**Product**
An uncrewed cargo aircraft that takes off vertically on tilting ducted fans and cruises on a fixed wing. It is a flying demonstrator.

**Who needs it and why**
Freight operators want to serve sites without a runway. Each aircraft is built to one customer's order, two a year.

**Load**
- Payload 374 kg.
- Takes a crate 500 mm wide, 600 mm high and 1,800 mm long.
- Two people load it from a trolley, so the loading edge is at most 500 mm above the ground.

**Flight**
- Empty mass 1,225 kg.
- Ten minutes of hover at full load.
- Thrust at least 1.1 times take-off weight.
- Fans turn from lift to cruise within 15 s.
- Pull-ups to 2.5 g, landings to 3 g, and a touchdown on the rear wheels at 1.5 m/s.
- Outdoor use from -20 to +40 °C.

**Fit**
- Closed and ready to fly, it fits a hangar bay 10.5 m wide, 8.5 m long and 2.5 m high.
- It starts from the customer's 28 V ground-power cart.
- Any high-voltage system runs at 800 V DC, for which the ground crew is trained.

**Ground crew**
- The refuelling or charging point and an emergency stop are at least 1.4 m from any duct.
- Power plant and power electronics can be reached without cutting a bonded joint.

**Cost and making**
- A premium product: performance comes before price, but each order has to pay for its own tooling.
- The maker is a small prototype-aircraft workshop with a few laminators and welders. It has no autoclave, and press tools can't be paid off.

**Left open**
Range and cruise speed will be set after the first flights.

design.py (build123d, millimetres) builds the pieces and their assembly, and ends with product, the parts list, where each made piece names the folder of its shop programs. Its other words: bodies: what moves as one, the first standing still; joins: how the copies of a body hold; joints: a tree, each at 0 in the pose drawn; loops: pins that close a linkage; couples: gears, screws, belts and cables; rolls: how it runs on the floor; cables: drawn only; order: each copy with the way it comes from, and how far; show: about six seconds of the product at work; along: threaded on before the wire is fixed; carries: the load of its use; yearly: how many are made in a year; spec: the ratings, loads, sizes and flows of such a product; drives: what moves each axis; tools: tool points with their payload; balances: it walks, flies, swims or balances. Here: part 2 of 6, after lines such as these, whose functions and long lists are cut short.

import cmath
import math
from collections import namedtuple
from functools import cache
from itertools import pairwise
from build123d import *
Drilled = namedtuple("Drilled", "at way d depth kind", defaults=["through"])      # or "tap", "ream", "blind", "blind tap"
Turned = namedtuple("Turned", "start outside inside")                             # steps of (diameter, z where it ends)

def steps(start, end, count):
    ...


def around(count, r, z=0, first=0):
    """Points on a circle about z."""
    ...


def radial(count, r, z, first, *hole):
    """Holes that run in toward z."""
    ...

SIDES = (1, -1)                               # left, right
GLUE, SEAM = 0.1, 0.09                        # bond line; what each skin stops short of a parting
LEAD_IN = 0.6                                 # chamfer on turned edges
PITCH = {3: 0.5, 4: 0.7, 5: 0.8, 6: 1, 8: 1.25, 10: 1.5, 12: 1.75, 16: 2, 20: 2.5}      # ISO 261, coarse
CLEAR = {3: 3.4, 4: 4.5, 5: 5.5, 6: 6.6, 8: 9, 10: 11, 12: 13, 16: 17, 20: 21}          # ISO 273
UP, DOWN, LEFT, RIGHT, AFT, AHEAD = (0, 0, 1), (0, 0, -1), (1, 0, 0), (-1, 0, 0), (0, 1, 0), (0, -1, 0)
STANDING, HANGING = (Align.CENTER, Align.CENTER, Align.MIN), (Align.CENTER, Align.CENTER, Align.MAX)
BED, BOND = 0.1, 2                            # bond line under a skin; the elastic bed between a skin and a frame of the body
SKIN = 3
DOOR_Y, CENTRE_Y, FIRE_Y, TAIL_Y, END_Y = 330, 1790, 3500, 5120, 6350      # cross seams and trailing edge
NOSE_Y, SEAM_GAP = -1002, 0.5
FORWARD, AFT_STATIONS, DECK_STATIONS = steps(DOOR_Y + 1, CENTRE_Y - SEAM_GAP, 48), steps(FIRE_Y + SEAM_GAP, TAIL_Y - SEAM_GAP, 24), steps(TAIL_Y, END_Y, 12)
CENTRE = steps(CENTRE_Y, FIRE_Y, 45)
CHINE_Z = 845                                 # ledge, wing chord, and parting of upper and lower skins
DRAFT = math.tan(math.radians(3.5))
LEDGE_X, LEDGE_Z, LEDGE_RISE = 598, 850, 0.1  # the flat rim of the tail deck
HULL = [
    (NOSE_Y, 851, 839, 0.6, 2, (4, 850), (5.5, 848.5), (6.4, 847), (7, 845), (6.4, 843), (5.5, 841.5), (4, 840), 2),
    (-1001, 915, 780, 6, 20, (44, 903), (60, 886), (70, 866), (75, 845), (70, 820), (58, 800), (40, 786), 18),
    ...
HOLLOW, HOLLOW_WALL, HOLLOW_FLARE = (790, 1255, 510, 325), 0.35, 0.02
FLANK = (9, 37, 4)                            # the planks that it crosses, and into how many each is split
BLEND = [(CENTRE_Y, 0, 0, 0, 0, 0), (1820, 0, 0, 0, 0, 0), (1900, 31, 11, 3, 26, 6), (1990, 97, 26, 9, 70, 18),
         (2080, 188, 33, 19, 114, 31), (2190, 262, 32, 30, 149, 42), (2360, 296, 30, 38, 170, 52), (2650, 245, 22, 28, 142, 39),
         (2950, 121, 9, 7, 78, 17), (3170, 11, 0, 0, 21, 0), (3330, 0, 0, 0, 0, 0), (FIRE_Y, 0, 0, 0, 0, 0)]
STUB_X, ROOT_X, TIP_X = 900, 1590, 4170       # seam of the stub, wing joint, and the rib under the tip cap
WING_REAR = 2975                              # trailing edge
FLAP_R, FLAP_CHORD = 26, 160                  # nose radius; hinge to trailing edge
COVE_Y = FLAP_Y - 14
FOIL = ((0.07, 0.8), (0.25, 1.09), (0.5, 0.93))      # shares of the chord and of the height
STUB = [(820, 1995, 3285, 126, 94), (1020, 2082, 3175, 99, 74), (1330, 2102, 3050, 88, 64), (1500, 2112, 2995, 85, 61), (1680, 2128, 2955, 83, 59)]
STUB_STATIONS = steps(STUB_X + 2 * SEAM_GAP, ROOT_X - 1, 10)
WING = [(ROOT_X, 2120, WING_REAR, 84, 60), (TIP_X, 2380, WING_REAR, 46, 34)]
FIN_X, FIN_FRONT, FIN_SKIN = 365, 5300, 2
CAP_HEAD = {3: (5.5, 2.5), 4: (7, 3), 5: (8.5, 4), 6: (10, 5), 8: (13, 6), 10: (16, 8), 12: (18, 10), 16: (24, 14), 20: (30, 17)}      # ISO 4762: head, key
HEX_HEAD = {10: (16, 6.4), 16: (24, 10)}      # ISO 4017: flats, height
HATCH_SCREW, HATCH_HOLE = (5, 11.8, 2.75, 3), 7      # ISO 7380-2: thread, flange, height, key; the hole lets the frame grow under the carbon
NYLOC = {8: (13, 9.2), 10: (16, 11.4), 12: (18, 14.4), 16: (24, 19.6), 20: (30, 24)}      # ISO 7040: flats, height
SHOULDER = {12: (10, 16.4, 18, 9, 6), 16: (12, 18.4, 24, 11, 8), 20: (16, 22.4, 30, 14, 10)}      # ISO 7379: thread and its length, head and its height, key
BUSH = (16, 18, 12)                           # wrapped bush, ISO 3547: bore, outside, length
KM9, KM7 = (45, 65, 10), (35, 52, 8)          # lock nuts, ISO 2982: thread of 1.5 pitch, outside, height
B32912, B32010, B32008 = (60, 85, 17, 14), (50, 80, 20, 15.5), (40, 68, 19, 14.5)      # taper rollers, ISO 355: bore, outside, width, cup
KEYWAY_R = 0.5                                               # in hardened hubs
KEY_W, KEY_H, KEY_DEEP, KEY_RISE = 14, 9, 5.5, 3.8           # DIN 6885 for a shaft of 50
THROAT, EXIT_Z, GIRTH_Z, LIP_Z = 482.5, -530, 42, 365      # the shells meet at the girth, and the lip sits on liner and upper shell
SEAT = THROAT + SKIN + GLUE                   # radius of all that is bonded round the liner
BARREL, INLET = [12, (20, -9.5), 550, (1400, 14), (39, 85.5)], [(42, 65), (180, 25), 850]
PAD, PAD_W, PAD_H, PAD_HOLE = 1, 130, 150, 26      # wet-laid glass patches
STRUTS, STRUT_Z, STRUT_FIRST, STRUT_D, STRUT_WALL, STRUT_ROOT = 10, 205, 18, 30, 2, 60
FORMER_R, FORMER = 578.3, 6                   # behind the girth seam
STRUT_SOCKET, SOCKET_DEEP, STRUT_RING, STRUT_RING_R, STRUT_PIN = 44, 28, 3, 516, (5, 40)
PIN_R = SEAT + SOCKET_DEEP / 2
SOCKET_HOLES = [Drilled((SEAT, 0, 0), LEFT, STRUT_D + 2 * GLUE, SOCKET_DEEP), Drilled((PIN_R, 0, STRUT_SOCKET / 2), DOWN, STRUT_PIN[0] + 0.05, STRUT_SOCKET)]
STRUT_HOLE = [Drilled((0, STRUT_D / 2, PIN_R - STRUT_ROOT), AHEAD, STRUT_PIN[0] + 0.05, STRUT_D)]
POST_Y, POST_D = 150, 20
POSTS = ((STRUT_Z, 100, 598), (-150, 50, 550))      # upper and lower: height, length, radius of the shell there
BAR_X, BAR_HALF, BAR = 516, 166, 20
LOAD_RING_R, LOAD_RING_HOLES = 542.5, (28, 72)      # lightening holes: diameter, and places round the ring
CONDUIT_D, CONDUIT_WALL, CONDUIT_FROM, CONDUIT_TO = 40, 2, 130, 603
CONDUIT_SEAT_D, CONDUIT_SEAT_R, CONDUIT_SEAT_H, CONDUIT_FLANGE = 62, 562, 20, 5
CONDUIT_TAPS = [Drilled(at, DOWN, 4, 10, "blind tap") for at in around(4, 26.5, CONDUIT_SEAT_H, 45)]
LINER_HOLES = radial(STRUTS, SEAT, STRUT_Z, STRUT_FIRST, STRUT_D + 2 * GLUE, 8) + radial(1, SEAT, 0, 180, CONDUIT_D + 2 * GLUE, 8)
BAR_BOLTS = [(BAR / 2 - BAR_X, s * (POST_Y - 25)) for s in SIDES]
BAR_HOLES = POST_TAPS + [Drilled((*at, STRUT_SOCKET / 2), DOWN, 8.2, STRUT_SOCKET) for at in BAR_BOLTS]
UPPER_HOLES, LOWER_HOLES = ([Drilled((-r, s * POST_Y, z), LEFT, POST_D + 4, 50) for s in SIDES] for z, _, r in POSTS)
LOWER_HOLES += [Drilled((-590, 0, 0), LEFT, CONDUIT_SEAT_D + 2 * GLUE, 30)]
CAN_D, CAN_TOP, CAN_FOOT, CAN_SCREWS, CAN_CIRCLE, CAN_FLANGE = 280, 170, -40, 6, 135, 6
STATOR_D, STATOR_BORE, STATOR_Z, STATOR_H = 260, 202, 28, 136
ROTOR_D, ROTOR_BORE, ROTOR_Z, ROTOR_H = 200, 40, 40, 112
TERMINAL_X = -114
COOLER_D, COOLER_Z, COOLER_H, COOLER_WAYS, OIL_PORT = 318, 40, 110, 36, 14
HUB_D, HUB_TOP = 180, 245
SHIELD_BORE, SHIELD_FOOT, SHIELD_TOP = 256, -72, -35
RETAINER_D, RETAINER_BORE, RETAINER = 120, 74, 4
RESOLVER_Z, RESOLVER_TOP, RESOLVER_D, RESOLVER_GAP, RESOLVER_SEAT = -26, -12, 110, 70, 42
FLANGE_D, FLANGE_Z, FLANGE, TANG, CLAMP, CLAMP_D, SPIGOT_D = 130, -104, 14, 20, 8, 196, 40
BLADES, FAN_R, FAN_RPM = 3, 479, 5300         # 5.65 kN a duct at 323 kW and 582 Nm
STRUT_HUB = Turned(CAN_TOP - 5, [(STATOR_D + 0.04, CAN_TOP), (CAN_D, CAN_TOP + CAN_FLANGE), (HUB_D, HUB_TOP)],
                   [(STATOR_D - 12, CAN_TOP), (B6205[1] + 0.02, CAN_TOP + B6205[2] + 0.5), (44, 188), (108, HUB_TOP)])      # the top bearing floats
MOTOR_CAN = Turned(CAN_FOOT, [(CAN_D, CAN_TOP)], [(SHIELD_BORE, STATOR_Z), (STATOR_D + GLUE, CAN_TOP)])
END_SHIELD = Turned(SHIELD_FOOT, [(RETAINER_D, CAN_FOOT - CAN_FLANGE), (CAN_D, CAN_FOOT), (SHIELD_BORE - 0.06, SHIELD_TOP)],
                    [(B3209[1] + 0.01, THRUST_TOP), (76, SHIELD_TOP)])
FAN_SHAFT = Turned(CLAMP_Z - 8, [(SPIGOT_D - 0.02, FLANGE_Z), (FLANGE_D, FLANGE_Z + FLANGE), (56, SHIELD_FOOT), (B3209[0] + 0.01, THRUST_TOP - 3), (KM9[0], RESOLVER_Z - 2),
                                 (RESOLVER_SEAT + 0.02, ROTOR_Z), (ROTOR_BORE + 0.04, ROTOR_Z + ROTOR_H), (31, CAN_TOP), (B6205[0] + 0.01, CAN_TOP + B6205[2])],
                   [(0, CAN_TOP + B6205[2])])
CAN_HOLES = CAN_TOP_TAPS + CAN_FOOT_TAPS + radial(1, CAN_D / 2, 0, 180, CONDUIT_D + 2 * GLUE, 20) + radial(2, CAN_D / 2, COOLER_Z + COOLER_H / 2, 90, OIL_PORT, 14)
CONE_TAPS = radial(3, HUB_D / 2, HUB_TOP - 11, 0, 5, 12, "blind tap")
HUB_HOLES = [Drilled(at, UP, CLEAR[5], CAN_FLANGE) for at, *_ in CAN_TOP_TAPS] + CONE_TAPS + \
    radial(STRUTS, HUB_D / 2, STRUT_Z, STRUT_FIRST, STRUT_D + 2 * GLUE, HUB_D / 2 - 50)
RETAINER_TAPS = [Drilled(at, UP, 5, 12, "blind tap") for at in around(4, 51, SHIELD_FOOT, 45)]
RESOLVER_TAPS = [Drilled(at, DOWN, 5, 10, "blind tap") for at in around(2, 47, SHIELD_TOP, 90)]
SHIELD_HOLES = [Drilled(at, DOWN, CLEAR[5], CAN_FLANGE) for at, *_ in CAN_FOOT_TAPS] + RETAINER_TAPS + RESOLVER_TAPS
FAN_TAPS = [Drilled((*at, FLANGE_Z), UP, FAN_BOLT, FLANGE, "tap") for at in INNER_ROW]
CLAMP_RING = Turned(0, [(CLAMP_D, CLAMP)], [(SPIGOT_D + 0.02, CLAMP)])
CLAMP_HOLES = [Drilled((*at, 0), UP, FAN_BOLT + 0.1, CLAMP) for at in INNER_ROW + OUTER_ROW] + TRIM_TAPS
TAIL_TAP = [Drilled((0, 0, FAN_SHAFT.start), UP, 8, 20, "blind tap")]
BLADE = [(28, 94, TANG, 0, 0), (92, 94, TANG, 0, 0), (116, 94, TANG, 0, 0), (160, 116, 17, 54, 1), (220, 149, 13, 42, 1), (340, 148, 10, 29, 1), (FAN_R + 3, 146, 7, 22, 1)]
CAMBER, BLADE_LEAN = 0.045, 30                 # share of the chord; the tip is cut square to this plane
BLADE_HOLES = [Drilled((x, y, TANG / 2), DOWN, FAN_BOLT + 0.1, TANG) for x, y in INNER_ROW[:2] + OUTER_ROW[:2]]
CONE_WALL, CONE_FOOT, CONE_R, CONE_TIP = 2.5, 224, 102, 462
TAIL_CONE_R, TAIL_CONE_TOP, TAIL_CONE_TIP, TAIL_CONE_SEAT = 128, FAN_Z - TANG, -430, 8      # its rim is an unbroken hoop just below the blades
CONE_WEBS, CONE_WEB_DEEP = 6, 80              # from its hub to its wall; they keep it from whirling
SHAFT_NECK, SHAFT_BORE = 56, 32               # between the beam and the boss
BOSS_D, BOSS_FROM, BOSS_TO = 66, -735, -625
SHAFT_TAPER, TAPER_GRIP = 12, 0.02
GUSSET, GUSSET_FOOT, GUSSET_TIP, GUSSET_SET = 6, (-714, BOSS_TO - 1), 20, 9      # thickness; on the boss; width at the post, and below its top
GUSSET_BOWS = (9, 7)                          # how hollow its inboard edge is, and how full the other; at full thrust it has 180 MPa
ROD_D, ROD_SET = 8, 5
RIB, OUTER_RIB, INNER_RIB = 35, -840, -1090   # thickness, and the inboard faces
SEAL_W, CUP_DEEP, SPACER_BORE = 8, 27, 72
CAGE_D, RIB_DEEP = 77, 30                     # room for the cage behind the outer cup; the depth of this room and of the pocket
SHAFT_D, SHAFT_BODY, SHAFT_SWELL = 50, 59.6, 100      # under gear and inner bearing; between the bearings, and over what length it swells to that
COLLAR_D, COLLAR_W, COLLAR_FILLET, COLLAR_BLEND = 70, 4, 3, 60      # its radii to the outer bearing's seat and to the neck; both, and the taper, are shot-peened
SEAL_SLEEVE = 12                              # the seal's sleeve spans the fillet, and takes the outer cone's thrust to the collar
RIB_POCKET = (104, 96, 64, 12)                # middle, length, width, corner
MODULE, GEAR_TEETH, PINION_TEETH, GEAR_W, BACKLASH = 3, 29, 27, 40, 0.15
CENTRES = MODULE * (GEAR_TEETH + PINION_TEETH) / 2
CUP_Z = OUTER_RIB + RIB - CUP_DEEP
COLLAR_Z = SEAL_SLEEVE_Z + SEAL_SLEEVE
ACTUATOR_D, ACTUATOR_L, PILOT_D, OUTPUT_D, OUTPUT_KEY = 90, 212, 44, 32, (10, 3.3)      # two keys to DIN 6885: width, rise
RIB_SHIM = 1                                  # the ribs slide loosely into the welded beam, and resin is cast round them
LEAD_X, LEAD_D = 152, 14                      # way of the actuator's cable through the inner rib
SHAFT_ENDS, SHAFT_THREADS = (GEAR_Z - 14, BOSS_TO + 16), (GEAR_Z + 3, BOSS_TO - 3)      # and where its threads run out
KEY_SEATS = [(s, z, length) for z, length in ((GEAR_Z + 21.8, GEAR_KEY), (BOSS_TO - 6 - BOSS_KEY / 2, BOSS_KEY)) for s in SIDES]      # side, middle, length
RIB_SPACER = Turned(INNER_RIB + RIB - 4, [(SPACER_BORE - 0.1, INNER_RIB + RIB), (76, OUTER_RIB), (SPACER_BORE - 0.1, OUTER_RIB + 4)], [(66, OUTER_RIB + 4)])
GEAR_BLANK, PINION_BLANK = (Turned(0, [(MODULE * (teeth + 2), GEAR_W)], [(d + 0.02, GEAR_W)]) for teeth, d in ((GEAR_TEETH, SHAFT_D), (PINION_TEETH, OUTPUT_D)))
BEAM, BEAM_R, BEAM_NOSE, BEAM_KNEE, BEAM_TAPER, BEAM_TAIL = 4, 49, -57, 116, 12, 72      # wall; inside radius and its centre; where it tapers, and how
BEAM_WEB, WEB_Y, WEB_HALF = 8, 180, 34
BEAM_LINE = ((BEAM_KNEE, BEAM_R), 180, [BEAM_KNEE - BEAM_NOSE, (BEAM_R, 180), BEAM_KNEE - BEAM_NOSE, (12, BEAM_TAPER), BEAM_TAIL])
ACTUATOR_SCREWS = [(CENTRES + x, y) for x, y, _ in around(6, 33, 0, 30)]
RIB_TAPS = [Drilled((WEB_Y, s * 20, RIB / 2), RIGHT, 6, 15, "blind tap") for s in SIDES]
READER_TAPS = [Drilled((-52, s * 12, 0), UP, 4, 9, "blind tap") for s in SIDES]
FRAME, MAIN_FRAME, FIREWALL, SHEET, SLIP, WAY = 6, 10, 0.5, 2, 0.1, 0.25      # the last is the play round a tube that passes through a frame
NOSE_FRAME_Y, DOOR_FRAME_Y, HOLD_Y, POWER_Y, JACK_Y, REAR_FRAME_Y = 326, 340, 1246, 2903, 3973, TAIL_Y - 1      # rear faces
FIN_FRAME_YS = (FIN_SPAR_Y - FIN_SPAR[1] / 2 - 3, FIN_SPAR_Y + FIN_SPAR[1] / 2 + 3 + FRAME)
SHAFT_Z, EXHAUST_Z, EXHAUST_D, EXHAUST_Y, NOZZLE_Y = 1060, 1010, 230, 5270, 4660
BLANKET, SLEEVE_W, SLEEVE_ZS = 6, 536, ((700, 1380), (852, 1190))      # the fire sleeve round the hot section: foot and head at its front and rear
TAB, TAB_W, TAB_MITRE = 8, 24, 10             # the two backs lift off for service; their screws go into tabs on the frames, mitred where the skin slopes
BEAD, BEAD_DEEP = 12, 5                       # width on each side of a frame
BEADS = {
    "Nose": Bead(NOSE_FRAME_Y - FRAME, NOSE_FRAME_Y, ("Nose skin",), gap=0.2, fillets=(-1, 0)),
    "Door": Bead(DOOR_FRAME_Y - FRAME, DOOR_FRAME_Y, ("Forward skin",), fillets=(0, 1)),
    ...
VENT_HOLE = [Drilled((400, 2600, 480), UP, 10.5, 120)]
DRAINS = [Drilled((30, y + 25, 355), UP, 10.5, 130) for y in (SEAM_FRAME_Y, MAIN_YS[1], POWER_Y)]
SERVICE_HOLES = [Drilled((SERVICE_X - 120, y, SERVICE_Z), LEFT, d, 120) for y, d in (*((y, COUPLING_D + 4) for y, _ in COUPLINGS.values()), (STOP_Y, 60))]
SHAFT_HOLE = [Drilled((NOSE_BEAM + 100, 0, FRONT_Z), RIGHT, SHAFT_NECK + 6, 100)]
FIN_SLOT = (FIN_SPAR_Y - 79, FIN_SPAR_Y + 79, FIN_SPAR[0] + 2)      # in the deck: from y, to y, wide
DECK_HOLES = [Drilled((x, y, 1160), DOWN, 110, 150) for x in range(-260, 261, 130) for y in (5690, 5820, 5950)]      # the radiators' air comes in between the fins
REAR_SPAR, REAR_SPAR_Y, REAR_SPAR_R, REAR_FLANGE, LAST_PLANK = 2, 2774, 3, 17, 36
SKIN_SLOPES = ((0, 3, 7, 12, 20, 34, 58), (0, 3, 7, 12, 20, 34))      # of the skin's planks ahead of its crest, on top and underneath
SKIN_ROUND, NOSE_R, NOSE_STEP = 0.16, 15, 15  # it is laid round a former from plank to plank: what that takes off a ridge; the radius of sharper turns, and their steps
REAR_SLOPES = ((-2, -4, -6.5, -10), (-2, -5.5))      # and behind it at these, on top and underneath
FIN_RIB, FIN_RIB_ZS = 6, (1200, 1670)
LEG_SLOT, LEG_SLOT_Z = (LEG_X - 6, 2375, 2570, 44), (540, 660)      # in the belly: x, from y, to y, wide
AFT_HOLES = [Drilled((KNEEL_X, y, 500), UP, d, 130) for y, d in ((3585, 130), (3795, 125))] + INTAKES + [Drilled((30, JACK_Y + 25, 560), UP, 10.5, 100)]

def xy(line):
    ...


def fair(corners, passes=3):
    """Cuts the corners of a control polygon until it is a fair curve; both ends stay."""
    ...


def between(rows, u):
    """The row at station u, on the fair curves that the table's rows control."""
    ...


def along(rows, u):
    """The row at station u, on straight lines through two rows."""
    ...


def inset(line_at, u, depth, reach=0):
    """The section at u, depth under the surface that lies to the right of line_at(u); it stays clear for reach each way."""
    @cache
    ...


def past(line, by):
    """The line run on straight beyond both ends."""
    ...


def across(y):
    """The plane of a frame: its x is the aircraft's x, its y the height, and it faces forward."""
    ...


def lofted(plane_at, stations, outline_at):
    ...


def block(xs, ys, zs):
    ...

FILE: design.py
def drill(holes):
    """Drills the piece in work. A blind tapped hole runs on at its core size and ends in the drill's point."""
    tools = []
    for at, way, d, depth, kind in holes:
        core, deep = (d - PITCH[d], depth + 3 * PITCH[d]) if kind == "blind tap" else (d, depth)
        point = 0.3 * core if kind.startswith("blind") else 0
        line = [(0, 0), (d / 2, 0), (d / 2, depth), (core / 2, depth), (core / 2, deep), (0, deep + point)]
        tools.append(Plane(at, z_dir=way) * Solid.revolve(Plane.XZ * face_of(dict.fromkeys(line)), 360, Axis.Z))
    add(tools, mode=Mode.SUBTRACT, clean=False)


def drilled(solid, holes):
    with BuildPart() as piece:
        add(solid, clean=False)
        drill(holes)
    return piece.part


def face_of(corners):
    return Face(Wire.make_polygon([(*corner, 0) for corner in corners]))


def half_section(turned):
    """The corners (r, z) of a turned piece, with a lead-in on every outer edge."""
    start, *sides = turned
    outside, inside = ([complex(d / 2, z) for (_, z0), (d, z1) in pairwise([(0, start), *side]) for z in (z0, z1)] for side in sides)
    ring, corners = outside + inside[::-1], []
    for a, b, c in zip(ring[-1:] + ring, ring, ring[1:] + ring[:1]):
        edge = min(LEAD_IN, abs(a - b) / 2.5, abs(c - b) / 2.5)
        convex = b.real and edge > 0.1 and ((c - b) / (b - a)).imag > 0
        corners += [b + (p - b) / abs(p - b) * edge for p in (a, c)] if convex else [b]
    return xy(corners)


def profile(turned):
    return Plane.XZ * face_of(half_section(turned))


def track(start, heading, moves, aside=0):
    """The points of each move (a length, or a radius and degrees to the left), aside to the left of the line."""
    at, way, spans = complex(*start), cmath.rect(1, math.radians(heading)), []
    for move in moves:
        if isinstance(move, tuple):
            centre, turn = at + 1j * way * math.copysign(*move), cmath.rect(1, math.radians(move[1] / 2))
            spans.append([centre + (at + 1j * way * aside - centre) * turn ** k for k in range(3)])
            at, way = centre + (at - centre) * turn ** 2, way * turn ** 2
        else:
            spans.append([at + way * complex(run, aside) for run in (0, move)])
            at += way * move
    return spans


def outlined(spans):
    """The face inside straights (two points) and arcs (three); gaps between them are closed straight."""
    edges = []
    for span, following in zip(spans, spans[1:] + spans[:1]):
        edges.append((Edge.make_line if len(span) == 2 else Edge.make_three_point_arc)(*xy(span)))
        if abs(span[-1] - following[0]) > 1e-6:
            edges.append(Edge.make_line(*xy([span[-1], following[0]])))
    face = Face(Wire(edges))
    return face if face.normal_at().Z > 0 else -face


def strip(line, thickness, aside=0):
    """The section of a sheet that lies to the left of a track (to the right, if the thickness is negative)."""
    return outlined(track(*line, aside) + [span[::-1] for span in track(*line, aside + thickness)[::-1]])


def tube(d, wall, length):
    with BuildPart() as pipe:
        with BuildSketch():
            Circle(d / 2)
            Circle(d / 2 - wall, mode=Mode.SUBTRACT)
        extrude(amount=length)
    return pipe.part


def lathed(turned, holes=()):
    with BuildPart() as piece:
        revolve(profile(turned), Axis.Z)
        if holes:
            drill(holes)
    return piece.part


# ================================================================ body skins
def blend(y):
    return between(BLEND, min(max(y, CENTRE_Y), FIRE_Y))[1:]


def chine_edge(chine, rise, toward):
    """The corners that round the chine; they rise (or fall) by so much, and lean toward a point."""
    r, corner = abs(rise), chine + 1j * rise
    lean = (toward - corner) / abs(toward - corner)
    return [chine, chine + 0.45j * rise - min(0.6, r / 30), corner + 0.55 * r * lean, corner + 1.7 * r * lean + 0.15j * rise]


def back_line(y, ledge=False):
    """From the crown to the chine; on the tail it runs out in a flat ledge."""
    _, crown, _, r, deck, shoulder, waist, foot, chine, *_ = between(HULL, y)
    wider, thicker, _, lift, _ = blend(y)
    foot += 1j * lift
    edge = [complex(LEDGE_X - d, ledge_z(y)) for d in (0, 20, 45)] if ledge else chine_edge(chine + wider, r + thicker, foot)
    flat = min(DRAFT, (crown - shoulder.imag) / shoulder.real)
    return fair([1j * crown, complex(deck, crown - deck * flat), shoulder, waist, foot, *edge[::-1]])


def belly_line(y):
    """From the chine to the keel."""
    _, _, keel, r, *_, chine, tuck, bilge, shelf, garboard = between(HULL, y)
    wider, _, thicker, _, drop = blend(y)
    tuck -= 1j * drop
    flat = min(DRAFT, (shelf.imag - keel) / shelf.real)
    return fair([*chine_edge(chine + wider, -r - thicker, tuck), tuck, bilge, shelf, complex(garboard, keel + garboard * flat), 1j * keel])


def side_line(y):
    return back_line(y) + belly_line(y)[1:]


@cache
def door_waist():
    return [complex(p.imag, p.real) for p in fair(side_line(DOOR_Y), 2)]


def flank_line(y):
    """The side behind the door. In the hollow it keeps the door's waist, and at the rim it steps out to the shoulder."""
    middle_y, middle_z, long, high = HOLLOW

    def sunk(p):
        share = min((1 - math.hypot((y - middle_y) / long, (p.imag - middle_z) / high)) / HOLLOW_WALL, 1)
        floor = height_at(door_waist(), p.imag) + HOLLOW_FLARE * (y - DOOR_Y) if share > 0 else p.real
        return p - (p.real - floor) * share ** 3 * (10 - 15 * share + 6 * share ** 2)

    back, (first, last, count) = back_line(y), FLANK
    narrow = [p for a, b in pairwise(back[first:last + 1]) for p in steps(a, b, count)[:-1]]
    return [*map(sunk, back[:first] + narrow + back[last:]), *belly_line(y)[1:]]


def deck_line(y):
    return back_line(y, ledge=True)


def ledge_z(y):
    return LEDGE_Z + (y - TAIL_Y) * LEDGE_RISE


def parted(line, start, end, seam=0):
    """The line with its ends a seam short of the partings: "x" is the middle plane, "z" the plane of the chine."""
    chine = CHINE_Z + math.copysign(seam, line[len(line) // 2].imag - CHINE_Z)
    onto = {"x": lambda p: complex(seam, p.imag), "z": lambda p: complex(p.real, chine), "cove": lambda p: complex(COVE_Y, p.imag),
            "ledge": lambda p: complex(LEDGE_X, p.imag)}
    return [onto[start](line[0]), *line[1:-1], onto[end](line[-1])]


def both(line):
    """A half section that starts on the middle plane, with its mirror image."""
    return [-p.conjugate() for p in line[:0:-1]] + [1j * line[0].imag, *line[1:]]


def panel(line_at, ends, stations, wall=SKIN, plane_at=across, whole=list, sunk=0, seam=SEAM):
    """A skin of even wall between two partings."""
    under = lambda u, depth: whole(parted(inset(line_at, u, depth) if depth else line_at(u), *ends, seam))
    return lofted(plane_at, stations, lambda u: under(u, sunk) + under(u, sunk + wall)[::-1])


def back_panel(stations):
    """From chine to chine."""
    return panel(back_line, "xz", stations, whole=both)


def belly_panel(stations):
    return panel(belly_line, "zx", stations, whole=lambda line: both(line[::-1])[::-1])


def plug(line_at, stations, depth, by):
    """All that lies depth under a skin, run on past its partings."""
    return lofted(across, stations, lambda y: past(inset(line_at, y, depth), by))


def nose_stations(depth):
    """Close together at the tip, where the section grows fast."""
    return [NOSE_Y + depth + 0.3 + (DOOR_Y - 7 - depth - NOSE_Y) * (k / 22) ** 2 for k in range(24)]


def nose_plug(depth):
    return plug(side_line, nose_stations(depth), depth, 6 + 2 * depth)


@cache
def make_nose_skin_left():
    with BuildPart() as skin:
        add(lofted(across, nose_stations(0), side_line), clean=False)
        add(block((SEAM, 600), (NOSE_Y - 1, NOSE_FRAME_Y + 1), (0, 1800)), mode=Mode.INTERSECT, clean=False)
        add(nose_plug(SKIN), mode=Mode.SUBTRACT, clean=False)
        drill(SHAFT_HOLE)
    return skin.part


def slot_tool(plane, slot, depth, spare=0):
    """A slot from one end to the other along the plane's x."""
    start, end, width = slot
    with BuildPart() as tool:
        with BuildSketch(plane):
            with Locations(((start + end) / 2, 0)):
                SlotOverall(end - start + 2 * spare, width + 2 * spare)
        extrude(amount=depth)
    return tool.part


@cache
def make_forward_skin_left():
    return panel(flank_line, "xx", FORWARD)


def foil(front, rear, high, cove, blunt=11):
    """One side of an aerofoil, from its nose to a blunt trailing edge or to the flaperon's cove."""
    chord, thin = rear - front, math.copysign(1, high)
    nose = [front, complex(front + 0.42 * abs(high) * DRAFT, 0.42 * high), *(complex(front + f * chord, h * high) for f, h in FOIL)]
    knee = complex(rear - WING_REAR + COVE_Y, thin * (FLAP_R + 1 + max(abs(high) - (84 if high > 0 else 60), 0) * 0.35))
    tail = [knee] if cove else [knee, complex(rear - 24, thin * (blunt + 2)), complex(rear - 0.9, thin * blunt), rear]
    line = [p + 1j * CHINE_Z for p in fair(nose + tail)]
    return line if high > 0 else line[::-1]


def stub_line(up):
    return lambda x: foil(*between(STUB, x)[1:3], up * between(STUB, x)[3 if up > 0 else 4], False)


def wing_planks(up, x):
    """For one side of the section at x, from the nose aft: each plank's outward normal and its distance."""
    slopes, rear_slopes = SKIN_SLOPES[up < 0], REAR_SLOPES[up < 0]
    _, front, rear, *highs = along(WING, x)
    line = foil(front, rear, up * highs[up < 0], True)
    knee = line[-1 if up > 0 else 0]
    normals = [cmath.rect(1, up * math.radians(90 + slope)) for slope in (*slopes[::-1], *rear_slopes)]
    planks = [(n, max((p / n).real for p in line)) for n in normals[:-1]] + [(normals[-1], (knee / normals[-1]).real)]
    bend = knee + LAST_PLANK * 1j * up * normals[-1]
    for k in range(len(planks) - 2, len(slopes) - 1, -1):
        n, reach = planks[k]
        planks[k] = n, max(reach, (bend / n).real)
        bend += LAST_PLANK * 1j * up * n
    return planks


def meeting(first, second):
    (m, a), (n, b) = first, second
    return 1j * (b * m - a * n) / (m.conjugate() * n).imag


def skin_planks(x):
    """From the cove under the wing, round the nose, to the cove on top. Each is flat from root to tip, so that the skin unrolls."""
    root, tip = ([*wing_planks(-1, u)[::-1], (-1, -front), *wing_planks(1, u)] for u, front, *_ in WING)
    return [(n, a + (b - a) * (x - ROOT_X) / (TIP_X - ROOT_X)) for (n, a), (_, b) in zip(root, tip)]


def rounding(first, second):
    """The narrow planks that lead from one plank round the nose's radius to the next."""
    (m, a), (n, b) = first, second
    centre, turn = meeting((m, a - NOSE_R), (n, b - NOSE_R)), cmath.phase(n / m)
    normals = [m * cmath.rect(1, angle) for angle in steps(0, turn, math.ceil(abs(math.degrees(turn)) / NOSE_STEP))[1:-1]]
    return [(normal, (centre / normal).real + NOSE_R) for normal in normals]


@cache
def wing_section(x, depth=0):
    main = skin_planks(x)
    planks = [main[0], *(plank for pair in pairwise(main) for plank in (*rounding(*pair), pair[1]))]
    return [meeting(*pair) for pair in pairwise([(1, COVE_Y), *((n, reach - depth) for n, reach in planks), (1, COVE_Y)])]


def trimmed(whole, xs):
    """A skin between two planes along the aircraft."""
    with BuildPart() as skin:
        add(whole, clean=False)
        add(block(xs, (DOOR_Y, END_Y), (0, 1800)), mode=Mode.INTERSECT, clean=False)
    return skin.part


def back_holes(name):
    return [Drilled(spot(tab, (0, 0, SKIN + 1)), heading(tab, DOWN), HATCH_HOLE, SKIN + 3) for tab, *_ in back_tabs(name).values()]


def twinned(holes):
    """The holes of the left side, and those of the right."""
    return [Drilled((s * at[0], *at[1:]), (s * way[0], *way[1:]), *size) for s in SIDES for at, way, *size in holes]


def make_centre_back():
    return drilled(trimmed(back_panel(CENTRE), (-STUB_X, STUB_X)), back_holes("Centre back"))


def make_centre_belly():
    (x, *slot), (low, high) = LEG_SLOT, LEG_SLOT_Z
    with BuildPart() as belly:
        add(trimmed(belly_panel(CENTRE), (-STUB_X, STUB_X)), clean=False)
        drill(twinned(VENT_HOLE + DRAINS) + SERVICE_HOLES)
        add([slot_tool(Plane((s * x, 0, low), x_dir=AFT, z_dir=UP), slot, high - low) for s in SIDES], mode=Mode.SUBTRACT, clean=False)
    return belly.part


@cache
def make_stub_top_left():
    return panel(stub_line(1), "zz", STUB_STATIONS, plane_at=Plane.YZ.offset)


@cache
def stub_bottom():
    return panel(stub_line(-1), "zz", STUB_STATIONS, plane_at=Plane.YZ.offset)


@cache
def make_stub_bottom_left():
    return stub_bottom().cut(hand_hole())


def make_aft_back():
    """The engine's cowling; its resin, like that of the aft belly and the deck, is a flame-retardant grade for 180 C."""
    return drilled(back_panel(AFT_STATIONS), back_holes("Aft back"))


def make_aft_belly():
    return drilled(belly_panel(AFT_STATIONS), twinned(AFT_HOLES))


def make_tail_deck():
    with BuildPart() as deck:
        add(panel(deck_line, ("x", "ledge"), DECK_STATIONS, whole=both), clean=False)
        drill(DECK_HOLES)
        add([slot_tool(Plane((s * FIN_X, 0, FIN_RIB_ZS[0]), x_dir=AFT, z_dir=DOWN), FIN_SLOT, 120) for s in SIDES], mode=Mode.SUBTRACT, clean=False)
    return deck.part


def make_deck_lining():
    """Over the exhaust's elbow."""
    stations = [TAIL_Y + 5, *DECK_STATIONS[1:3], FIN_FRAME_YS[0] - FRAME - BEAD - 2]
    return trimmed(panel(deck_line, ("x", "ledge"), stations, BLANKET, whole=both, sunk=SKIN + BED), (-EXHAUST_D, EXHAUST_D))


def bead_line(name, y, depth):
    """Round the body with a limber gap at the keel, across a belly, or under the deck."""
    front, _, (skin, *_), half, *_ = BEADS[name]
    if half:
        return both(inset(belly_line, y, depth)[next(k for k, p in enumerate(belly_line(front)) if p.real < half):][::-1])[::-1]
    if skin == "Tail deck":
        return both(inset(deck_line, y, depth)[:next(k for k, p in enumerate(deck_line(front)) if p.imag < ledge_z(front) + 40)])
    return both(inset(side_line if skin == "Nose skin" else flank_line, y, depth)[:-1])


def make_bead(name):
    """It stops at the edge of its skin; where a back lies on it, that is waxed."""
    front, rear, *_, gap, (ahead, behind) = BEADS[name]
    ys = steps(front + BEAD * ahead, rear + BEAD * behind, 2)
    room = across(rear + SEAM) * frame_room(name, BOND - SEAM)
    tabs = [tab for (frame, *_), (tab, *_) in back_tabs("Centre back").items() if frame == f"{name} frame" == "Seam frame"]
    with BuildPart() as bead:
        add(lofted(across, ys, lambda y: bead_line(name, y, SKIN + gap) + bead_line(name, y, SKIN + BEAD_DEEP)[::-1]), clean=False)
        extrude(room, amount=rear - front + 2 * SEAM, dir=AHEAD, mode=Mode.SUBTRACT, clean=False)
        for tab in tabs:
            add(tab * block((-TAB_W / 2 - 1, TAB_W / 2 + 1), (-TAB_W / 2 - 1, TAB_W), (-TAB, TAB)), mode=Mode.SUBTRACT, clean=False)
    return bead.part


def mirrored(left):
    with BuildPart() as right:
        add(left.mirror(Plane.YZ), clean=False)
    return right.part


def make_nose_skin_right():
    return mirrored(make_nose_skin_left())


def make_forward_skin_right():
    return mirrored(make_forward_skin_left())


def make_stub_top_right():
    return mirrored(make_stub_top_left())


def make_stub_bottom_right():
    return mirrored(make_stub_bottom_left())


# ================================================================ standard parts
def make_screw(d, length):
    head, key = CAP_HEAD[d]
    with BuildPart() as screw:
        Cylinder(head / 2, d, align=STANDING)
        Cylinder(d / 2, length, align=HANGING)
        with BuildSketch(Plane.XY.offset(d)):
            RegularPolygon(key / 2, 6, major_radius=False)
        extrude(amount=-0.55 * d, mode=Mode.SUBTRACT)
    return screw.part


def make_hatch_screw(length):
    d, flange, height, key = HATCH_SCREW
    with BuildPart() as screw:
        revolve(Plane.XZ * face_of([(0, -length), (d / 2, -length), (d / 2, 0), (flange / 2, 0), (flange / 2, 1), (flange / 2 - 1.5, 1), (key * 0.7, height), (0, height)]), Axis.Z)
        with BuildSketch(Plane.XY.offset(height)):
            RegularPolygon(key / 2, 6, major_radius=False)
        extrude(amount=-1.9, mode=Mode.SUBTRACT)
    return screw.part


def make_bolt(d, length):
    flats, height = HEX_HEAD[d]
    with BuildPart() as bolt:
        with BuildSketch():
            RegularPolygon(flats / 2, 6, major_radius=False)
        extrude(amount=height)
        Cylinder(d / 2, length, align=HANGING)
    return bolt.part


def make_nut(d):
    flats, height = NYLOC[d]
    with BuildPart() as nut:
        with BuildSketch():
            RegularPolygon(flats / 2, 6, major_radius=False)
        extrude(amount=0.75 * height)
        Cylinder(0.45 * flats, height, align=STANDING)
        Cylinder(d / 2, height, align=STANDING, mode=Mode.SUBTRACT)
    return nut.part


def make_washer(inside, outside, thickness):
    return tube(outside, (outside - inside) / 2, thickness)


def make_shoulder_screw(d, length):
    thread, run, head, height, key = SHOULDER[d]
    with BuildPart() as screw:
        Cylinder(head / 2, height, align=STANDING)
        Cylinder((d - 0.03) / 2, length, align=HANGING)
        Cylinder(thread / 2, length + run, align=HANGING)
        with BuildSketch(Plane.XY.offset(height)):
            RegularPolygon(key / 2, 6, major_radius=False)
        extrude(amount=-0.55 * height, mode=Mode.SUBTRACT)
    return screw.part


def make_bush():
    """As it is once pressed in."""
    inside, outside, length = BUSH
    return lathed(Turned(0, [(outside + 0.04, length)], [(inside + 0.03, length)]))


def make_lock_nut(d, outside, height):
    with BuildPart() as nut:
        revolve(profile(Turned(0, [(outside - 9, 2), (outside, height)], [(d, height)])), Axis.Z)
        with PolarLocations(outside / 2, 4):
            Box(5, 6, height, align=STANDING, mode=Mode.SUBTRACT)
    return nut.part


def ball_track(d, outside, width, play):
    land = d + 0.32 * (outside - d) + play
    return [(land, width / 3 + play / 2), (land - 2, 2 * width / 3 - play / 2), (land, width)]


def make_inner_ring(d, outside, width):
    return lathed(Turned(0, ball_track(d, outside, width, 0), [(d, width)]))


def make_outer_ring(d, outside, width):
    """With its balls and seals."""
    seal, (near, balls, (land, _)) = d + 0.6 * (outside - d), ball_track(d, outside, width, 0.06)
    return lathed(Turned(0, [(outside, width)], [(seal, 0.8), near, balls, (land, width - 0.8), (seal, width)]))


def raceway(d, outside, width, z):
    return d / 2 + (outside - d) * (0.3 + 0.15 * z / width)


def make_cone(d, outside, width, cup):
    """With its rollers; the large end is up."""
    with BuildPart() as cone:
        with BuildSketch(Plane.XZ):
            Polygon((d / 2 + 1, 0), (raceway(d, outside, width, 0), 0), (raceway(d, outside, width, cup), cup), (d / 2 + 7, cup), (d / 2 + 7, width),
                    (d / 2 + 1, width), (d / 2, width - 1), (d / 2, 1), align=None)
        revolve(axis=Axis.Z)
    return cone.part


def make_cup(d, outside, width, cup):
    with BuildPart() as ring:
        with BuildSketch(Plane.XZ):
            Polygon((raceway(d, outside, width, 0) + 0.02, 0), (outside / 2 - 1, 0), (outside / 2, 1), (outside / 2, cup),
                    (raceway(d, outside, width, cup) + 0.02, cup), align=None)
        revolve(axis=Axis.Z)
    return ring.part


def make_key(length):
    with BuildPart() as key:
        with BuildSketch():
            SlotOverall(length, KEY_W)
        extrude(amount=KEY_H)
    return key.part


def make_dowel(d, length):
    return lathed(Turned(0, [(d, length)], [(0, length)]))


# ================================================================ duct
def barrel_line():
    return (SEAT + SKIN, EXIT_Z), 90, BARREL


def duct_line():
    """The flat of the lip closes the section."""
    line = lambda flat: (*barrel_line()[:2], [*BARREL, flat, *INLET])
    return line(track(*line(0))[-1][-1].real - THROAT)


def inlet_line():
    return xy(track(*duct_line())[-len(INLET)])[0], 180, INLET


def duct_skin(line, low, high, holes=()):
    """A wall of the duct between two heights."""
    with BuildPart() as skin:
        with BuildSketch(Plane.XZ):
            add(strip(line, SKIN))
            with Locations((0, low)):
                Rectangle(2 * THROAT, high - low, align=(Align.MIN, Align.MIN), mode=Mode.INTERSECT)
        revolve(axis=Axis.Z)
        if holes:
            drill(holes)
    return skin.part


def make_lower_shell():
    return duct_skin(barrel_line(), EXIT_Z, GIRTH_Z, LOWER_HOLES)


def make_upper_shell():
    return duct_skin(barrel_line(), GIRTH_Z + GLUE, LIP_Z, UPPER_HOLES)


def make_lip():
    return duct_skin(duct_line(), LIP_Z + GLUE, 2 * LIP_Z)


def make_liner():
    return duct_skin(inlet_line(), EXIT_Z, LIP_Z, LINER_HOLES)


def make_load_ring():
    """It is left whole beside the post bar."""
    d, places = LOAD_RING_HOLES
    with BuildPart() as ring:
        with BuildSketch():
            Circle(LOAD_RING_R)
            Circle(SEAT, mode=Mode.SUBTRACT)
            with Locations([at for at in around(places, (LOAD_RING_R + SEAT) / 2) if at[0] > 0 or abs(at[1]) > BAR_HALF + 2 * d]):
                Circle(d / 2, mode=Mode.SUBTRACT)
            with Locations(BAR_BOLTS):
                Circle(8.4 / 2, mode=Mode.SUBTRACT)
        extrude(amount=STRUT_RING)
    return ring.part


def make_former():
    with BuildPart() as former:
        with BuildSketch():
            Circle(FORMER_R)
            Circle(SEAT, mode=Mode.SUBTRACT)
            with PolarLocations((FORMER_R + SEAT) / 2, 24):
                Circle(30, mode=Mode.SUBTRACT)
        extrude(amount=FORMER)
    return former.part


def pad(post):
    """A doubler round a bracket post, about +x."""
    z, _, r = post
    with BuildPart() as doubler:
        revolve((Plane.XZ * strip(barrel_line(), -PAD, -GLUE)).rotate(Axis.Z, -10), Axis.Z, 20)
        with Locations((SEAT, 0, z)):
            Box(2 * SEAT, PAD_W, PAD_H, mode=Mode.INTERSECT)
        drill(radial(1, r + 10, z, 0, PAD_HOLE, 20))
    return doubler.part


def make_upper_pad():
    return pad(POSTS[0])


def make_lower_pad():
    return pad(POSTS[1])


def make_strut():
    return drilled(tube(STRUT_D, STRUT_WALL, SEAT + SOCKET_DEEP - STRUT_ROOT), STRUT_HOLE)


def make_strut_socket():
    return drilled(block((SEAT, SEAT + SOCKET_DEEP), *[(-STRUT_SOCKET / 2, STRUT_SOCKET / 2)] * 2), SOCKET_HOLES)

def make_strut_ring():
    """With a lobe for the post bar, and a way for each strut's pin."""
    with BuildPart() as ring:
        with BuildSketch():
            Circle(STRUT_RING_R)
            with Locations((-BAR_X - 8, 0)):
                RectangleRounded(BAR_X / 4, 2 * BAR_HALF, 10, align=(Align.MIN, Align.CENTER))
            Circle(SEAT, mode=Mode.SUBTRACT)
            with PolarLocations(PIN_R, STRUTS, STRUT_FIRST):
                Circle(STRUT_PIN[0] / 2 + 1, mode=Mode.SUBTRACT)
            with Locations(BAR_BOLTS):
                Circle(8.4 / 2, mode=Mode.SUBTRACT)
        extrude(amount=STRUT_RING)
    return ring.part


def make_post_bar():
    return drilled(block((-BAR_X, BAR - BAR_X), (-BAR_HALF, BAR_HALF), (-STRUT_SOCKET / 2, STRUT_SOCKET / 2)), BAR_HOLES)


def make_conduit():
    return tube(CONDUIT_D, CONDUIT_WALL, CONDUIT_TO - CONDUIT_FROM)


def make_conduit_seat():
    return lathed(Turned(0, [(CONDUIT_SEAT_D, CONDUIT_SEAT_H)], [(CONDUIT_D + 2 * SLIP, CONDUIT_SEAT_H)]), CONDUIT_TAPS)


def make_conduit_flange():
    """The conduit draws out with it; its gaps in liner and housing are filled with peelable sealant."""
    return plate(window(0, 0, CONDUIT_SEAT_D), CONDUIT_FLANGE, [window(0, 0, CONDUIT_D + 2 * SLIP), *(window(*at[:2], CLEAR[4]) for at, *_ in CONDUIT_TAPS if at[0] > 0)])


# ================================================================ fan drive
def make_strut_hub():
    return lathed(STRUT_HUB, HUB_HOLES)


def make_motor_housing():
    return lathed(MOTOR_CAN, CAN_HOLES)


def make_end_shield():
    return lathed(END_SHIELD, SHIELD_HOLES)


def make_fan_shaft():
    return lathed(FAN_SHAFT, FAN_TAPS + TAIL_TAP)


def make_bearing_retainer():
    with BuildPart() as ring:
        with BuildSketch():
            Circle(RETAINER_D / 2)
            Circle(RETAINER_BORE / 2, mode=Mode.SUBTRACT)
            with Locations([at[:2] for at, *_ in RETAINER_TAPS]):
                Circle(CLEAR[5] / 2, mode=Mode.SUBTRACT)
        extrude(amount=RETAINER)
    return ring.part


def make_clamp_ring():
    return lathed(CLAMP_RING, CLAMP_HOLES)


def make_motor_cooler():
    with BuildPart() as cooler:
        add(tube(COOLER_D, (COOLER_D - CAN_D) / 2 - GLUE, COOLER_H))
        with PolarLocations((COOLER_D + CAN_D) / 4, COOLER_WAYS):
            Box((COOLER_D - CAN_D) / 2 - 4, 21, COOLER_H, align=STANDING, mode=Mode.SUBTRACT)      # the fins in these ways are left out
    return cooler.part


def make_fan_stator():
    with BuildPart() as stator:
        revolve(profile(Turned(0, [(STATOR_D, STATOR_H)], [(STATOR_BORE + 8, 12), (STATOR_BORE, STATOR_H - 12), (STATOR_BORE + 8, STATOR_H)])), Axis.Z)
        add(block((TERMINAL_X, TERMINAL_X + 12), (-22, 22), (-STATOR_Z - 20, 2)))
    return stator.part


def make_fan_rotor():
    with BuildPart() as rotor:
        revolve(profile(Turned(0, [(ROTOR_D, ROTOR_H)], [(ROTOR_BORE, ROTOR_H)])), Axis.Z)
        with PolarLocations(58, 6):
            Cylinder(24, ROTOR_H, align=STANDING, mode=Mode.SUBTRACT)
    return rotor.part


def make_resolver_stator():
    return lathed(Turned(SHIELD_TOP, [(RESOLVER_D, RESOLVER_TOP)], [(RESOLVER_GAP + 2, RESOLVER_TOP)]),
                  [Drilled(at, UP, CLEAR[5], RESOLVER_TOP - SHIELD_TOP) for at, *_ in RESOLVER_TAPS])


def make_resolver_rotor():
    return lathed(Turned(RESOLVER_Z, [(RESOLVER_GAP, RESOLVER_TOP)], [(RESOLVER_SEAT, RESOLVER_TOP)]))


def blade_line(r, hand):
    """A section of the blade, from the leading edge over the top and back."""
    _, chord, thick, pitch, share = between(BLADE, r)
    corners = []
    for side in (1, -1):
        flat = [complex(chord / 2 - a * TANG / 2, b * thick / 2) for a, b in ((0, 0), (0, 1), (1, 1), (2, 1))]
        flat += [-p.conjugate() for p in flat[::-1]]
        lifting = [complex(a * chord, b * thick) for a, b in ((0.5, 0), (0.5, 0.3), (0.38, 0.48), (0.15, 0.56), (-0.15, 0.42), (-0.4, 0.22), (-0.5, 0.12), (-0.5, 0))]
        half = fair([p + (q - p) * share for p, q in zip(flat, lifting)], 2)
        corners += half[:-1] if side > 0 else [p.conjugate() for p in half[:0:-1]]
    arched = (p + 1j * share * CAMBER * chord * (2 / 3 - (2 * p.real / chord) ** 2) for p in corners[::hand])
    return [complex(hand * p.real, p.imag) for p in (corner * cmath.rect(1, math.radians(pitch)) for corner in arched)]


def blade_blank(hand):
    root, bend, knee = BLADE[0][0], CLAMP_D / 2 + 2, (BLADE[3][0] + BLADE[4][0]) / 2
    with BuildPart() as blank:
        for stations in ([root, bend], steps(bend, knee, 24) + steps(knee, BLADE[-1][0], 36)[1:]):
            add(lofted(Plane.YZ.offset, stations, lambda r: blade_line(r, hand)), clean=False)
    return blank.part


def blade(hand):
    with BuildPart() as piece:
        add(blade_blank(hand), clean=False)
        Cylinder(FAN_R, 200, rotation=(hand * BLADE_LEAN, 0, 0), mode=Mode.INTERSECT)
        drill(BLADE_HOLES)
    return piece.part


def make_right_hand_blade():
    return blade(1)


def make_left_hand_blade():
    return blade(-1)


def ogive(r, foot, tip):
    """Half of a bullet with a round point."""
    rise = tip - foot
    return [complex(r, foot), complex(r * 1.12, foot + 0.3 * rise), complex(r * 0.72, foot + 0.78 * rise), complex(r * 0.3, tip), complex(0, tip)]


def make_nose_cone():
    with BuildPart() as cone:
        with BuildSketch(Plane.XZ):
            for wall, foot, mode in ((0, CONE_FOOT, Mode.ADD), (CONE_WALL, HUB_TOP + 3, Mode.SUBTRACT)):
                line = [p for p in fair(ogive(CONE_R - wall, CONE_FOOT, CONE_TIP - wall)) if p.imag >= foot]
                Polygon((0, line[0].imag), *xy(line), align=None, mode=mode)
        revolve(axis=Axis.Z)
        with Locations((0, 0, CONE_FOOT)):
            Cylinder(HUB_D / 2 + 0.3, HUB_TOP - CONE_FOOT, align=STANDING, mode=Mode.SUBTRACT)
            Cylinder(HUB_D / 2 - 4, HUB_TOP - CONE_FOOT + 16, align=STANDING, mode=Mode.SUBTRACT)
        drill([Drilled(Vector(at) - Vector(way) * start, way, d, 20) for at, way, *_ in CONE_TAPS for d, start in ((CLEAR[5], 15), (10, 25))])
    return cone.part


def tail_cone_outline(wall):
    """Half of its section, so far inside its surface."""
    r, tip = TAIL_CONE_R - wall, TAIL_CONE_TIP + wall
    line = fair([complex(r, TAIL_CONE_TOP), complex(r, -230), complex(70 - wall, -350), complex(28, tip), complex(0, tip)])
    return [*xy(line[::-1]), (0, TAIL_CONE_TOP)]


def make_tail_cone():
    """Turns with the fan, piloted on its spigot; its screw lies at the top of the middle tube."""
    r, seat, pilot = TAIL_CONE_R, FAN_SHAFT.start, SPIGOT_D / 2 + 0.1
    top, foot = TAIL_CONE_TOP, TAIL_CONE_TOP - CONE_WEB_DEEP
    with BuildPart() as cone:
        with BuildSketch(Plane.XZ):
            Polygon(*tail_cone_outline(0), align=None)
            Polygon(*tail_cone_outline(CONE_WALL), align=None, mode=Mode.SUBTRACT)
            Polygon((0, TAIL_CONE_TIP + 2), (12, TAIL_CONE_TIP + 2), (12, foot - 6), (pilot + 4, seat - 12), (pilot + 4, seat + 7), (pilot, seat + 7), (pilot, seat), (0, seat), align=None)
        revolve(axis=Axis.Z)
        with BuildSketch(*(Plane.XZ.rotated((0, 0, 360 * k / CONE_WEBS)) for k in range(CONE_WEBS))):
            Polygon(*tail_cone_outline(CONE_WALL / 2), align=None)
            Polygon((10, foot), (r, foot), (r, top), (pilot + 2, top), (pilot + 2, seat - 2), (10, seat - 2), align=None, mode=Mode.INTERSECT)
        extrude(amount=CONE_WALL / 2, both=True)
        drill([Drilled((0, 0, seat), DOWN, CLEAR[8], 10), Drilled((0, 0, seat - TAIL_CONE_SEAT), DOWN, 16, 300)])
    return cone.part


# ================================================================ duct bracket
def taper_r(z):
    return (SHAFT_NECK - (z - BOSS_FROM) / SHAFT_TAPER) / 2


def boss_section(stock=0):
    """x out from the axis, y along it; stock is left in the taper and under the nut."""
    mouth, end = ((taper_r(z) - TAPER_GRIP / 2 - stock, z) for z in (BOSS_FROM, BOSS_TO + stock))
    corners = [(BOSS_D / 2, BOSS_FROM), (BOSS_D / 2, BOSS_TO + stock), end, mouth]
    with BuildSketch() as section:
        Polygon(*corners, align=None)
        for corner, rough_sides in zip(corners, (0, 1, 2, 1)):
            chamfer(section.vertices().sort_by_distance(corner)[0], LEAD_IN + rough_sides * stock)
    return section.sketch


def make_bracket_boss():
    with BuildPart() as boss:
        revolve(Plane.XZ * boss_section(), Axis.Z)
        with BuildSketch(Plane.XY.offset(BOSS_FROM)):
            Rectangle(SHAFT_D + 2 * KEY_RISE, KEY_W + 0.04)
        extrude(amount=BOSS_TO - BOSS_FROM, mode=Mode.SUBTRACT)
    return boss.part


def post_turned(post):
    return Turned(0, [(POST_D, post[1])], [(CLEAR[10], post[1])])


def make_upper_post():
    return lathed(post_turned(POSTS[0]))


def make_lower_post():
    return lathed(post_turned(POSTS[1]))


def gusset(post):
    """x along the shaft, y out from it."""
    z, length, _ = post
    foot, reach, top = BOSS_D / 2, math.hypot(POST_Y, z) - POST_D / 2, -BAR_X - length + GUSSET_SET
    with BuildPart() as plate:
        with BuildSketch():
            with BuildLine():
                Polyline((GUSSET_FOOT[0], foot + 4), (GUSSET_FOOT[0], foot), (GUSSET_FOOT[1], foot))
                SagittaArc((GUSSET_FOOT[1], foot), (top + GUSSET_TIP, reach), -GUSSET_BOWS[1])
                Line((top + GUSSET_TIP, reach), (top, reach))
                SagittaArc((top, reach), (GUSSET_FOOT[0], foot + 4), GUSSET_BOWS[0])
            make_face()
        extrude(amount=GUSSET)
    return plate.part


def make_upper_gusset():
    return gusset(POSTS[0])


def make_lower_gusset():
    return gusset(POSTS[1])


def make_cross_rod():
    with BuildPart() as rod:
        Cylinder(ROD_D / 2, 2 * POST_Y - POST_D)
    return rod.part


def side_rod_lie():
    """The lean of a side rod, and its length from post to post."""
    lean = math.atan2(POSTS[0][1] - POSTS[1][1], POSTS[0][0] - POSTS[1][0])
    return math.degrees(lean), (POSTS[0][0] - POSTS[1][0] - POST_D) / math.cos(lean)


def make_side_rod():
    lean, length = side_rod_lie()
    with BuildPart() as rod:
        Cylinder(ROD_D / 2, length + ROD_D)
        for s in SIDES:
            split(bisect_by=Plane((0, 0, s * length / 2), z_dir=heading(Rot(0, lean, 0), (0, 0, s))), keep=Keep.BOTTOM)
    return rod.part


# ================================================================ tilt drive
def key_place(side, z):
    return Plane((side * (SHAFT_D / 2 - KEY_DEEP), 0, z), x_dir=UP, z_dir=(side, 0, 0))


def tilt_shaft_section(stock=0):
    """x out from the axis, y along it; stock is left between the threads."""
    bore, thread, (start, end), (near, far) = SHAFT_BORE / 2, KM9[0] / 2, SHAFT_ENDS, SHAFT_THREADS
    gear, body, seat, collar, neck = (d / 2 + stock for d in (SHAFT_D - 0.02, SHAFT_BODY, B32912[0] + 0.01, COLLAR_D, SHAFT_NECK))
    swell, rim = INNER_RIB + RIB, COLLAR_Z + COLLAR_W
    blend = rim + math.sqrt(COLLAR_BLEND ** 2 - (COLLAR_BLEND - collar + neck) ** 2)
    edges = [(bore, start), (thread, start), (gear, near), (collar, COLLAR_Z), (thread, end), (bore, end)]
    with BuildSketch() as section:
        with BuildLine():
            Polyline((bore, start), (thread, start), (thread, near), (gear, near), (gear, swell), (body, swell + SHAFT_SWELL), (body, CUP_Z - 6), (seat, CUP_Z - 2),
                     (seat, COLLAR_Z), (collar, COLLAR_Z), (collar, rim))
            RadiusArc((collar, rim), (neck, blend), COLLAR_BLEND)
            Polyline((neck, blend), (neck, BOSS_FROM), (taper_r(far) + stock, far), (thread, far), (thread, end), (bore, end), (bore, start))
        make_face()
        fillet(section.vertices().sort_by_distance((seat, COLLAR_Z))[0], COLLAR_FILLET)
        chamfer([section.vertices().sort_by_distance(edge)[0] for edge in edges], LEAD_IN)
    return section.sketch


def make_tilt_shaft():
    with BuildPart() as shaft:
        revolve(Plane.XZ * tilt_shaft_section(), Axis.Z)
        for side, z, length in KEY_SEATS:
            with BuildSketch(key_place(side, z)):
                SlotOverall(length + 0.2, KEY_W + 0.02)
            extrude(amount=KEY_H, mode=Mode.SUBTRACT)
    return shaft.part


def seal_sleeve_section():
    """x out from the axis, y along it. One edge of its bore is cut back to clear the shaft's fillet."""
    bore = B32912[0] / 2 + 0.025
    with BuildSketch() as section:
        with Locations((bore, 0)):
            Rectangle(COLLAR_D / 2 - bore, SEAL_SLEEVE, align=(Align.MIN, Align.MIN))
        relieved, *edges = section.vertices().sort_by_distance((bore, SEAL_SLEEVE))
        chamfer(edges, LEAD_IN)
        chamfer(section.vertices().sort_by_distance(relieved)[0], COLLAR_FILLET + 0.1)
    return section.sketch


def make_seal_sleeve():
    with BuildPart() as sleeve:
        revolve(Plane.XZ * seal_sleeve_section(), Axis.Z)
    return sleeve.part


def make_rib_spacer():
    return lathed(RIB_SPACER)


def tooth_flank(teeth):
    """What a hob leaves of one flank, from root to tip; the tooth stands on +x."""
    pitch, angle = MODULE * teeth / 2, math.radians(20)
    base, half = pitch * math.cos(angle), (math.pi * MODULE / 2 - BACKLASH) / 2 / pitch + math.tan(angle) - angle
    rolls = [math.sqrt((r / base) ** 2 - 1) for r in steps(pitch - 0.68 * MODULE, pitch + MODULE, 5)]
    flank = [cmath.rect(base * math.hypot(1, roll), half - roll + math.atan(roll)) for roll in rolls]
    foot = cmath.phase(flank[0])
    return [cmath.rect(pitch - 1.25 * MODULE, foot + 0.3 * MODULE / pitch), cmath.rect(pitch - 1.1 * MODULE, foot + 0.085 * MODULE / pitch), *flank]


def spur_gear(teeth, blank, key_w, key_rise, keys=1):
    flank = tooth_flank(teeth)
    with BuildPart() as gear:
        revolve(profile(blank), Axis.Z)
        with BuildSketch():
            gap = [p * cmath.rect(1, -math.pi / teeth) for p in past(flank, 1)[1:]]
            root = flank[0] * cmath.rect(1, -math.pi / teeth)
            with PolarLocations(0, teeth, 180 / teeth):
                Polygon(*xy([root, *gap, *(p.conjugate() for p in gap[::-1]), root.conjugate()]), align=None)
            with PolarLocations(0, keys):
                RectangleRounded(blank.inside[0][0] / 2 + key_rise, key_w + 0.04, KEYWAY_R, align=(Align.MIN, Align.CENTER))
        extrude(amount=GEAR_W, mode=Mode.SUBTRACT)
    return gear.part


def make_tilt_gear():
    return spur_gear(GEAR_TEETH, GEAR_BLANK, KEY_W, KEY_RISE, keys=2)


def make_tilt_pinion():
    return spur_gear(PINION_TEETH, PINION_BLANK, *OUTPUT_KEY, keys=2)


def beam_half(aside):
    """The upper side of the beam from its nose aft, aside inside its wall."""
    return [[p.conjugate() for p in span] for span in track((BEAM_NOSE - BEAM_R, 0), -90, [(BEAM_R, 90), *BEAM_LINE[2][2:]], aside)]


def beam_line():
    """Along the inside of the beam's wall, from one edge to the other."""
    edge, (_, _, (side, nose, _, knee, tail)) = beam_half(0)[-1][-1], BEAM_LINE
    return (edge.real, edge.imag), 180 - BEAM_TAPER, [tail, knee, side, nose, side, knee, tail]


def rib_outline(aside=RIB_SHIM):
    upper = beam_half(aside)
    with BuildSketch() as outline:
        add(outlined(upper + [[p.conjugate() for p in span[::-1]] for span in upper[::-1]]))
        split(bisect_by=Plane.YZ.offset(WEB_Y), keep=Keep.BOTTOM)
    return outline.sketch


def make_rib_shim():
    return plate(rib_outline(0), RIB, [rib_outline(RIB_SHIM - 0.03)])


def rib_bores(bearing, deep):
    """The bearing's seat, from the face z = 0."""
    return [Drilled((0, 0, 0), UP, bearing[1] - 0.02, deep), Drilled((0, 0, 0), UP, SPACER_BORE, RIB)]


def make_outer_rib():
    with BuildPart() as rib:
        extrude(rib_outline(), amount=RIB)
        drill(rib_bores(B32912, CUP_DEEP) + [Drilled((0, 0, 0), UP, CAGE_D, RIB_DEEP)] + RIB_TAPS)
        with BuildSketch(Plane.XY.offset(RIB)):
            with Locations((RIB_POCKET[0], 0)):
                RectangleRounded(*RIB_POCKET[1:])
        extrude(amount=-RIB_DEEP, mode=Mode.SUBTRACT)
    return rib.part


def make_inner_rib():
    with BuildPart() as rib:
        extrude(rib_outline(), amount=RIB)
        drill(rib_bores(B32010, B32010[2]) + RIB_TAPS + READER_TAPS)
        with BuildSketch():
            with Locations((CENTRES, 0)):
                Circle(PILOT_D / 2 + 0.02)
            with Locations(ACTUATOR_SCREWS):
                Circle(CLEAR[8] / 2)
            with Locations((LEAD_X, 0)):
                Circle(LEAD_D / 2)
        extrude(amount=RIB, mode=Mode.SUBTRACT)
    return rib.part


def actuator_taps():
    return [Drilled((x - CENTRES, y, 0), UP, 8, 18, "blind tap") for x, y in ACTUATOR_SCREWS]


def make_tilt_actuator():
    """Gearhead, motor and brake; its flange is z = 0. The end stops on its output are left out."""
    with BuildPart() as case:
        revolve(profile(Turned(-4, [(PILOT_D, 0), (ACTUATOR_D, 110), (ACTUATOR_D - 6, 180), (ACTUATOR_D - 14, ACTUATOR_L)], [(38.06, 30), (0, ACTUATOR_L)])), Axis.Z)
        add(block((30, LEAD_X - CENTRES + 10), (-14, 14), (120, 160)))
        drill(actuator_taps())
    return case.part
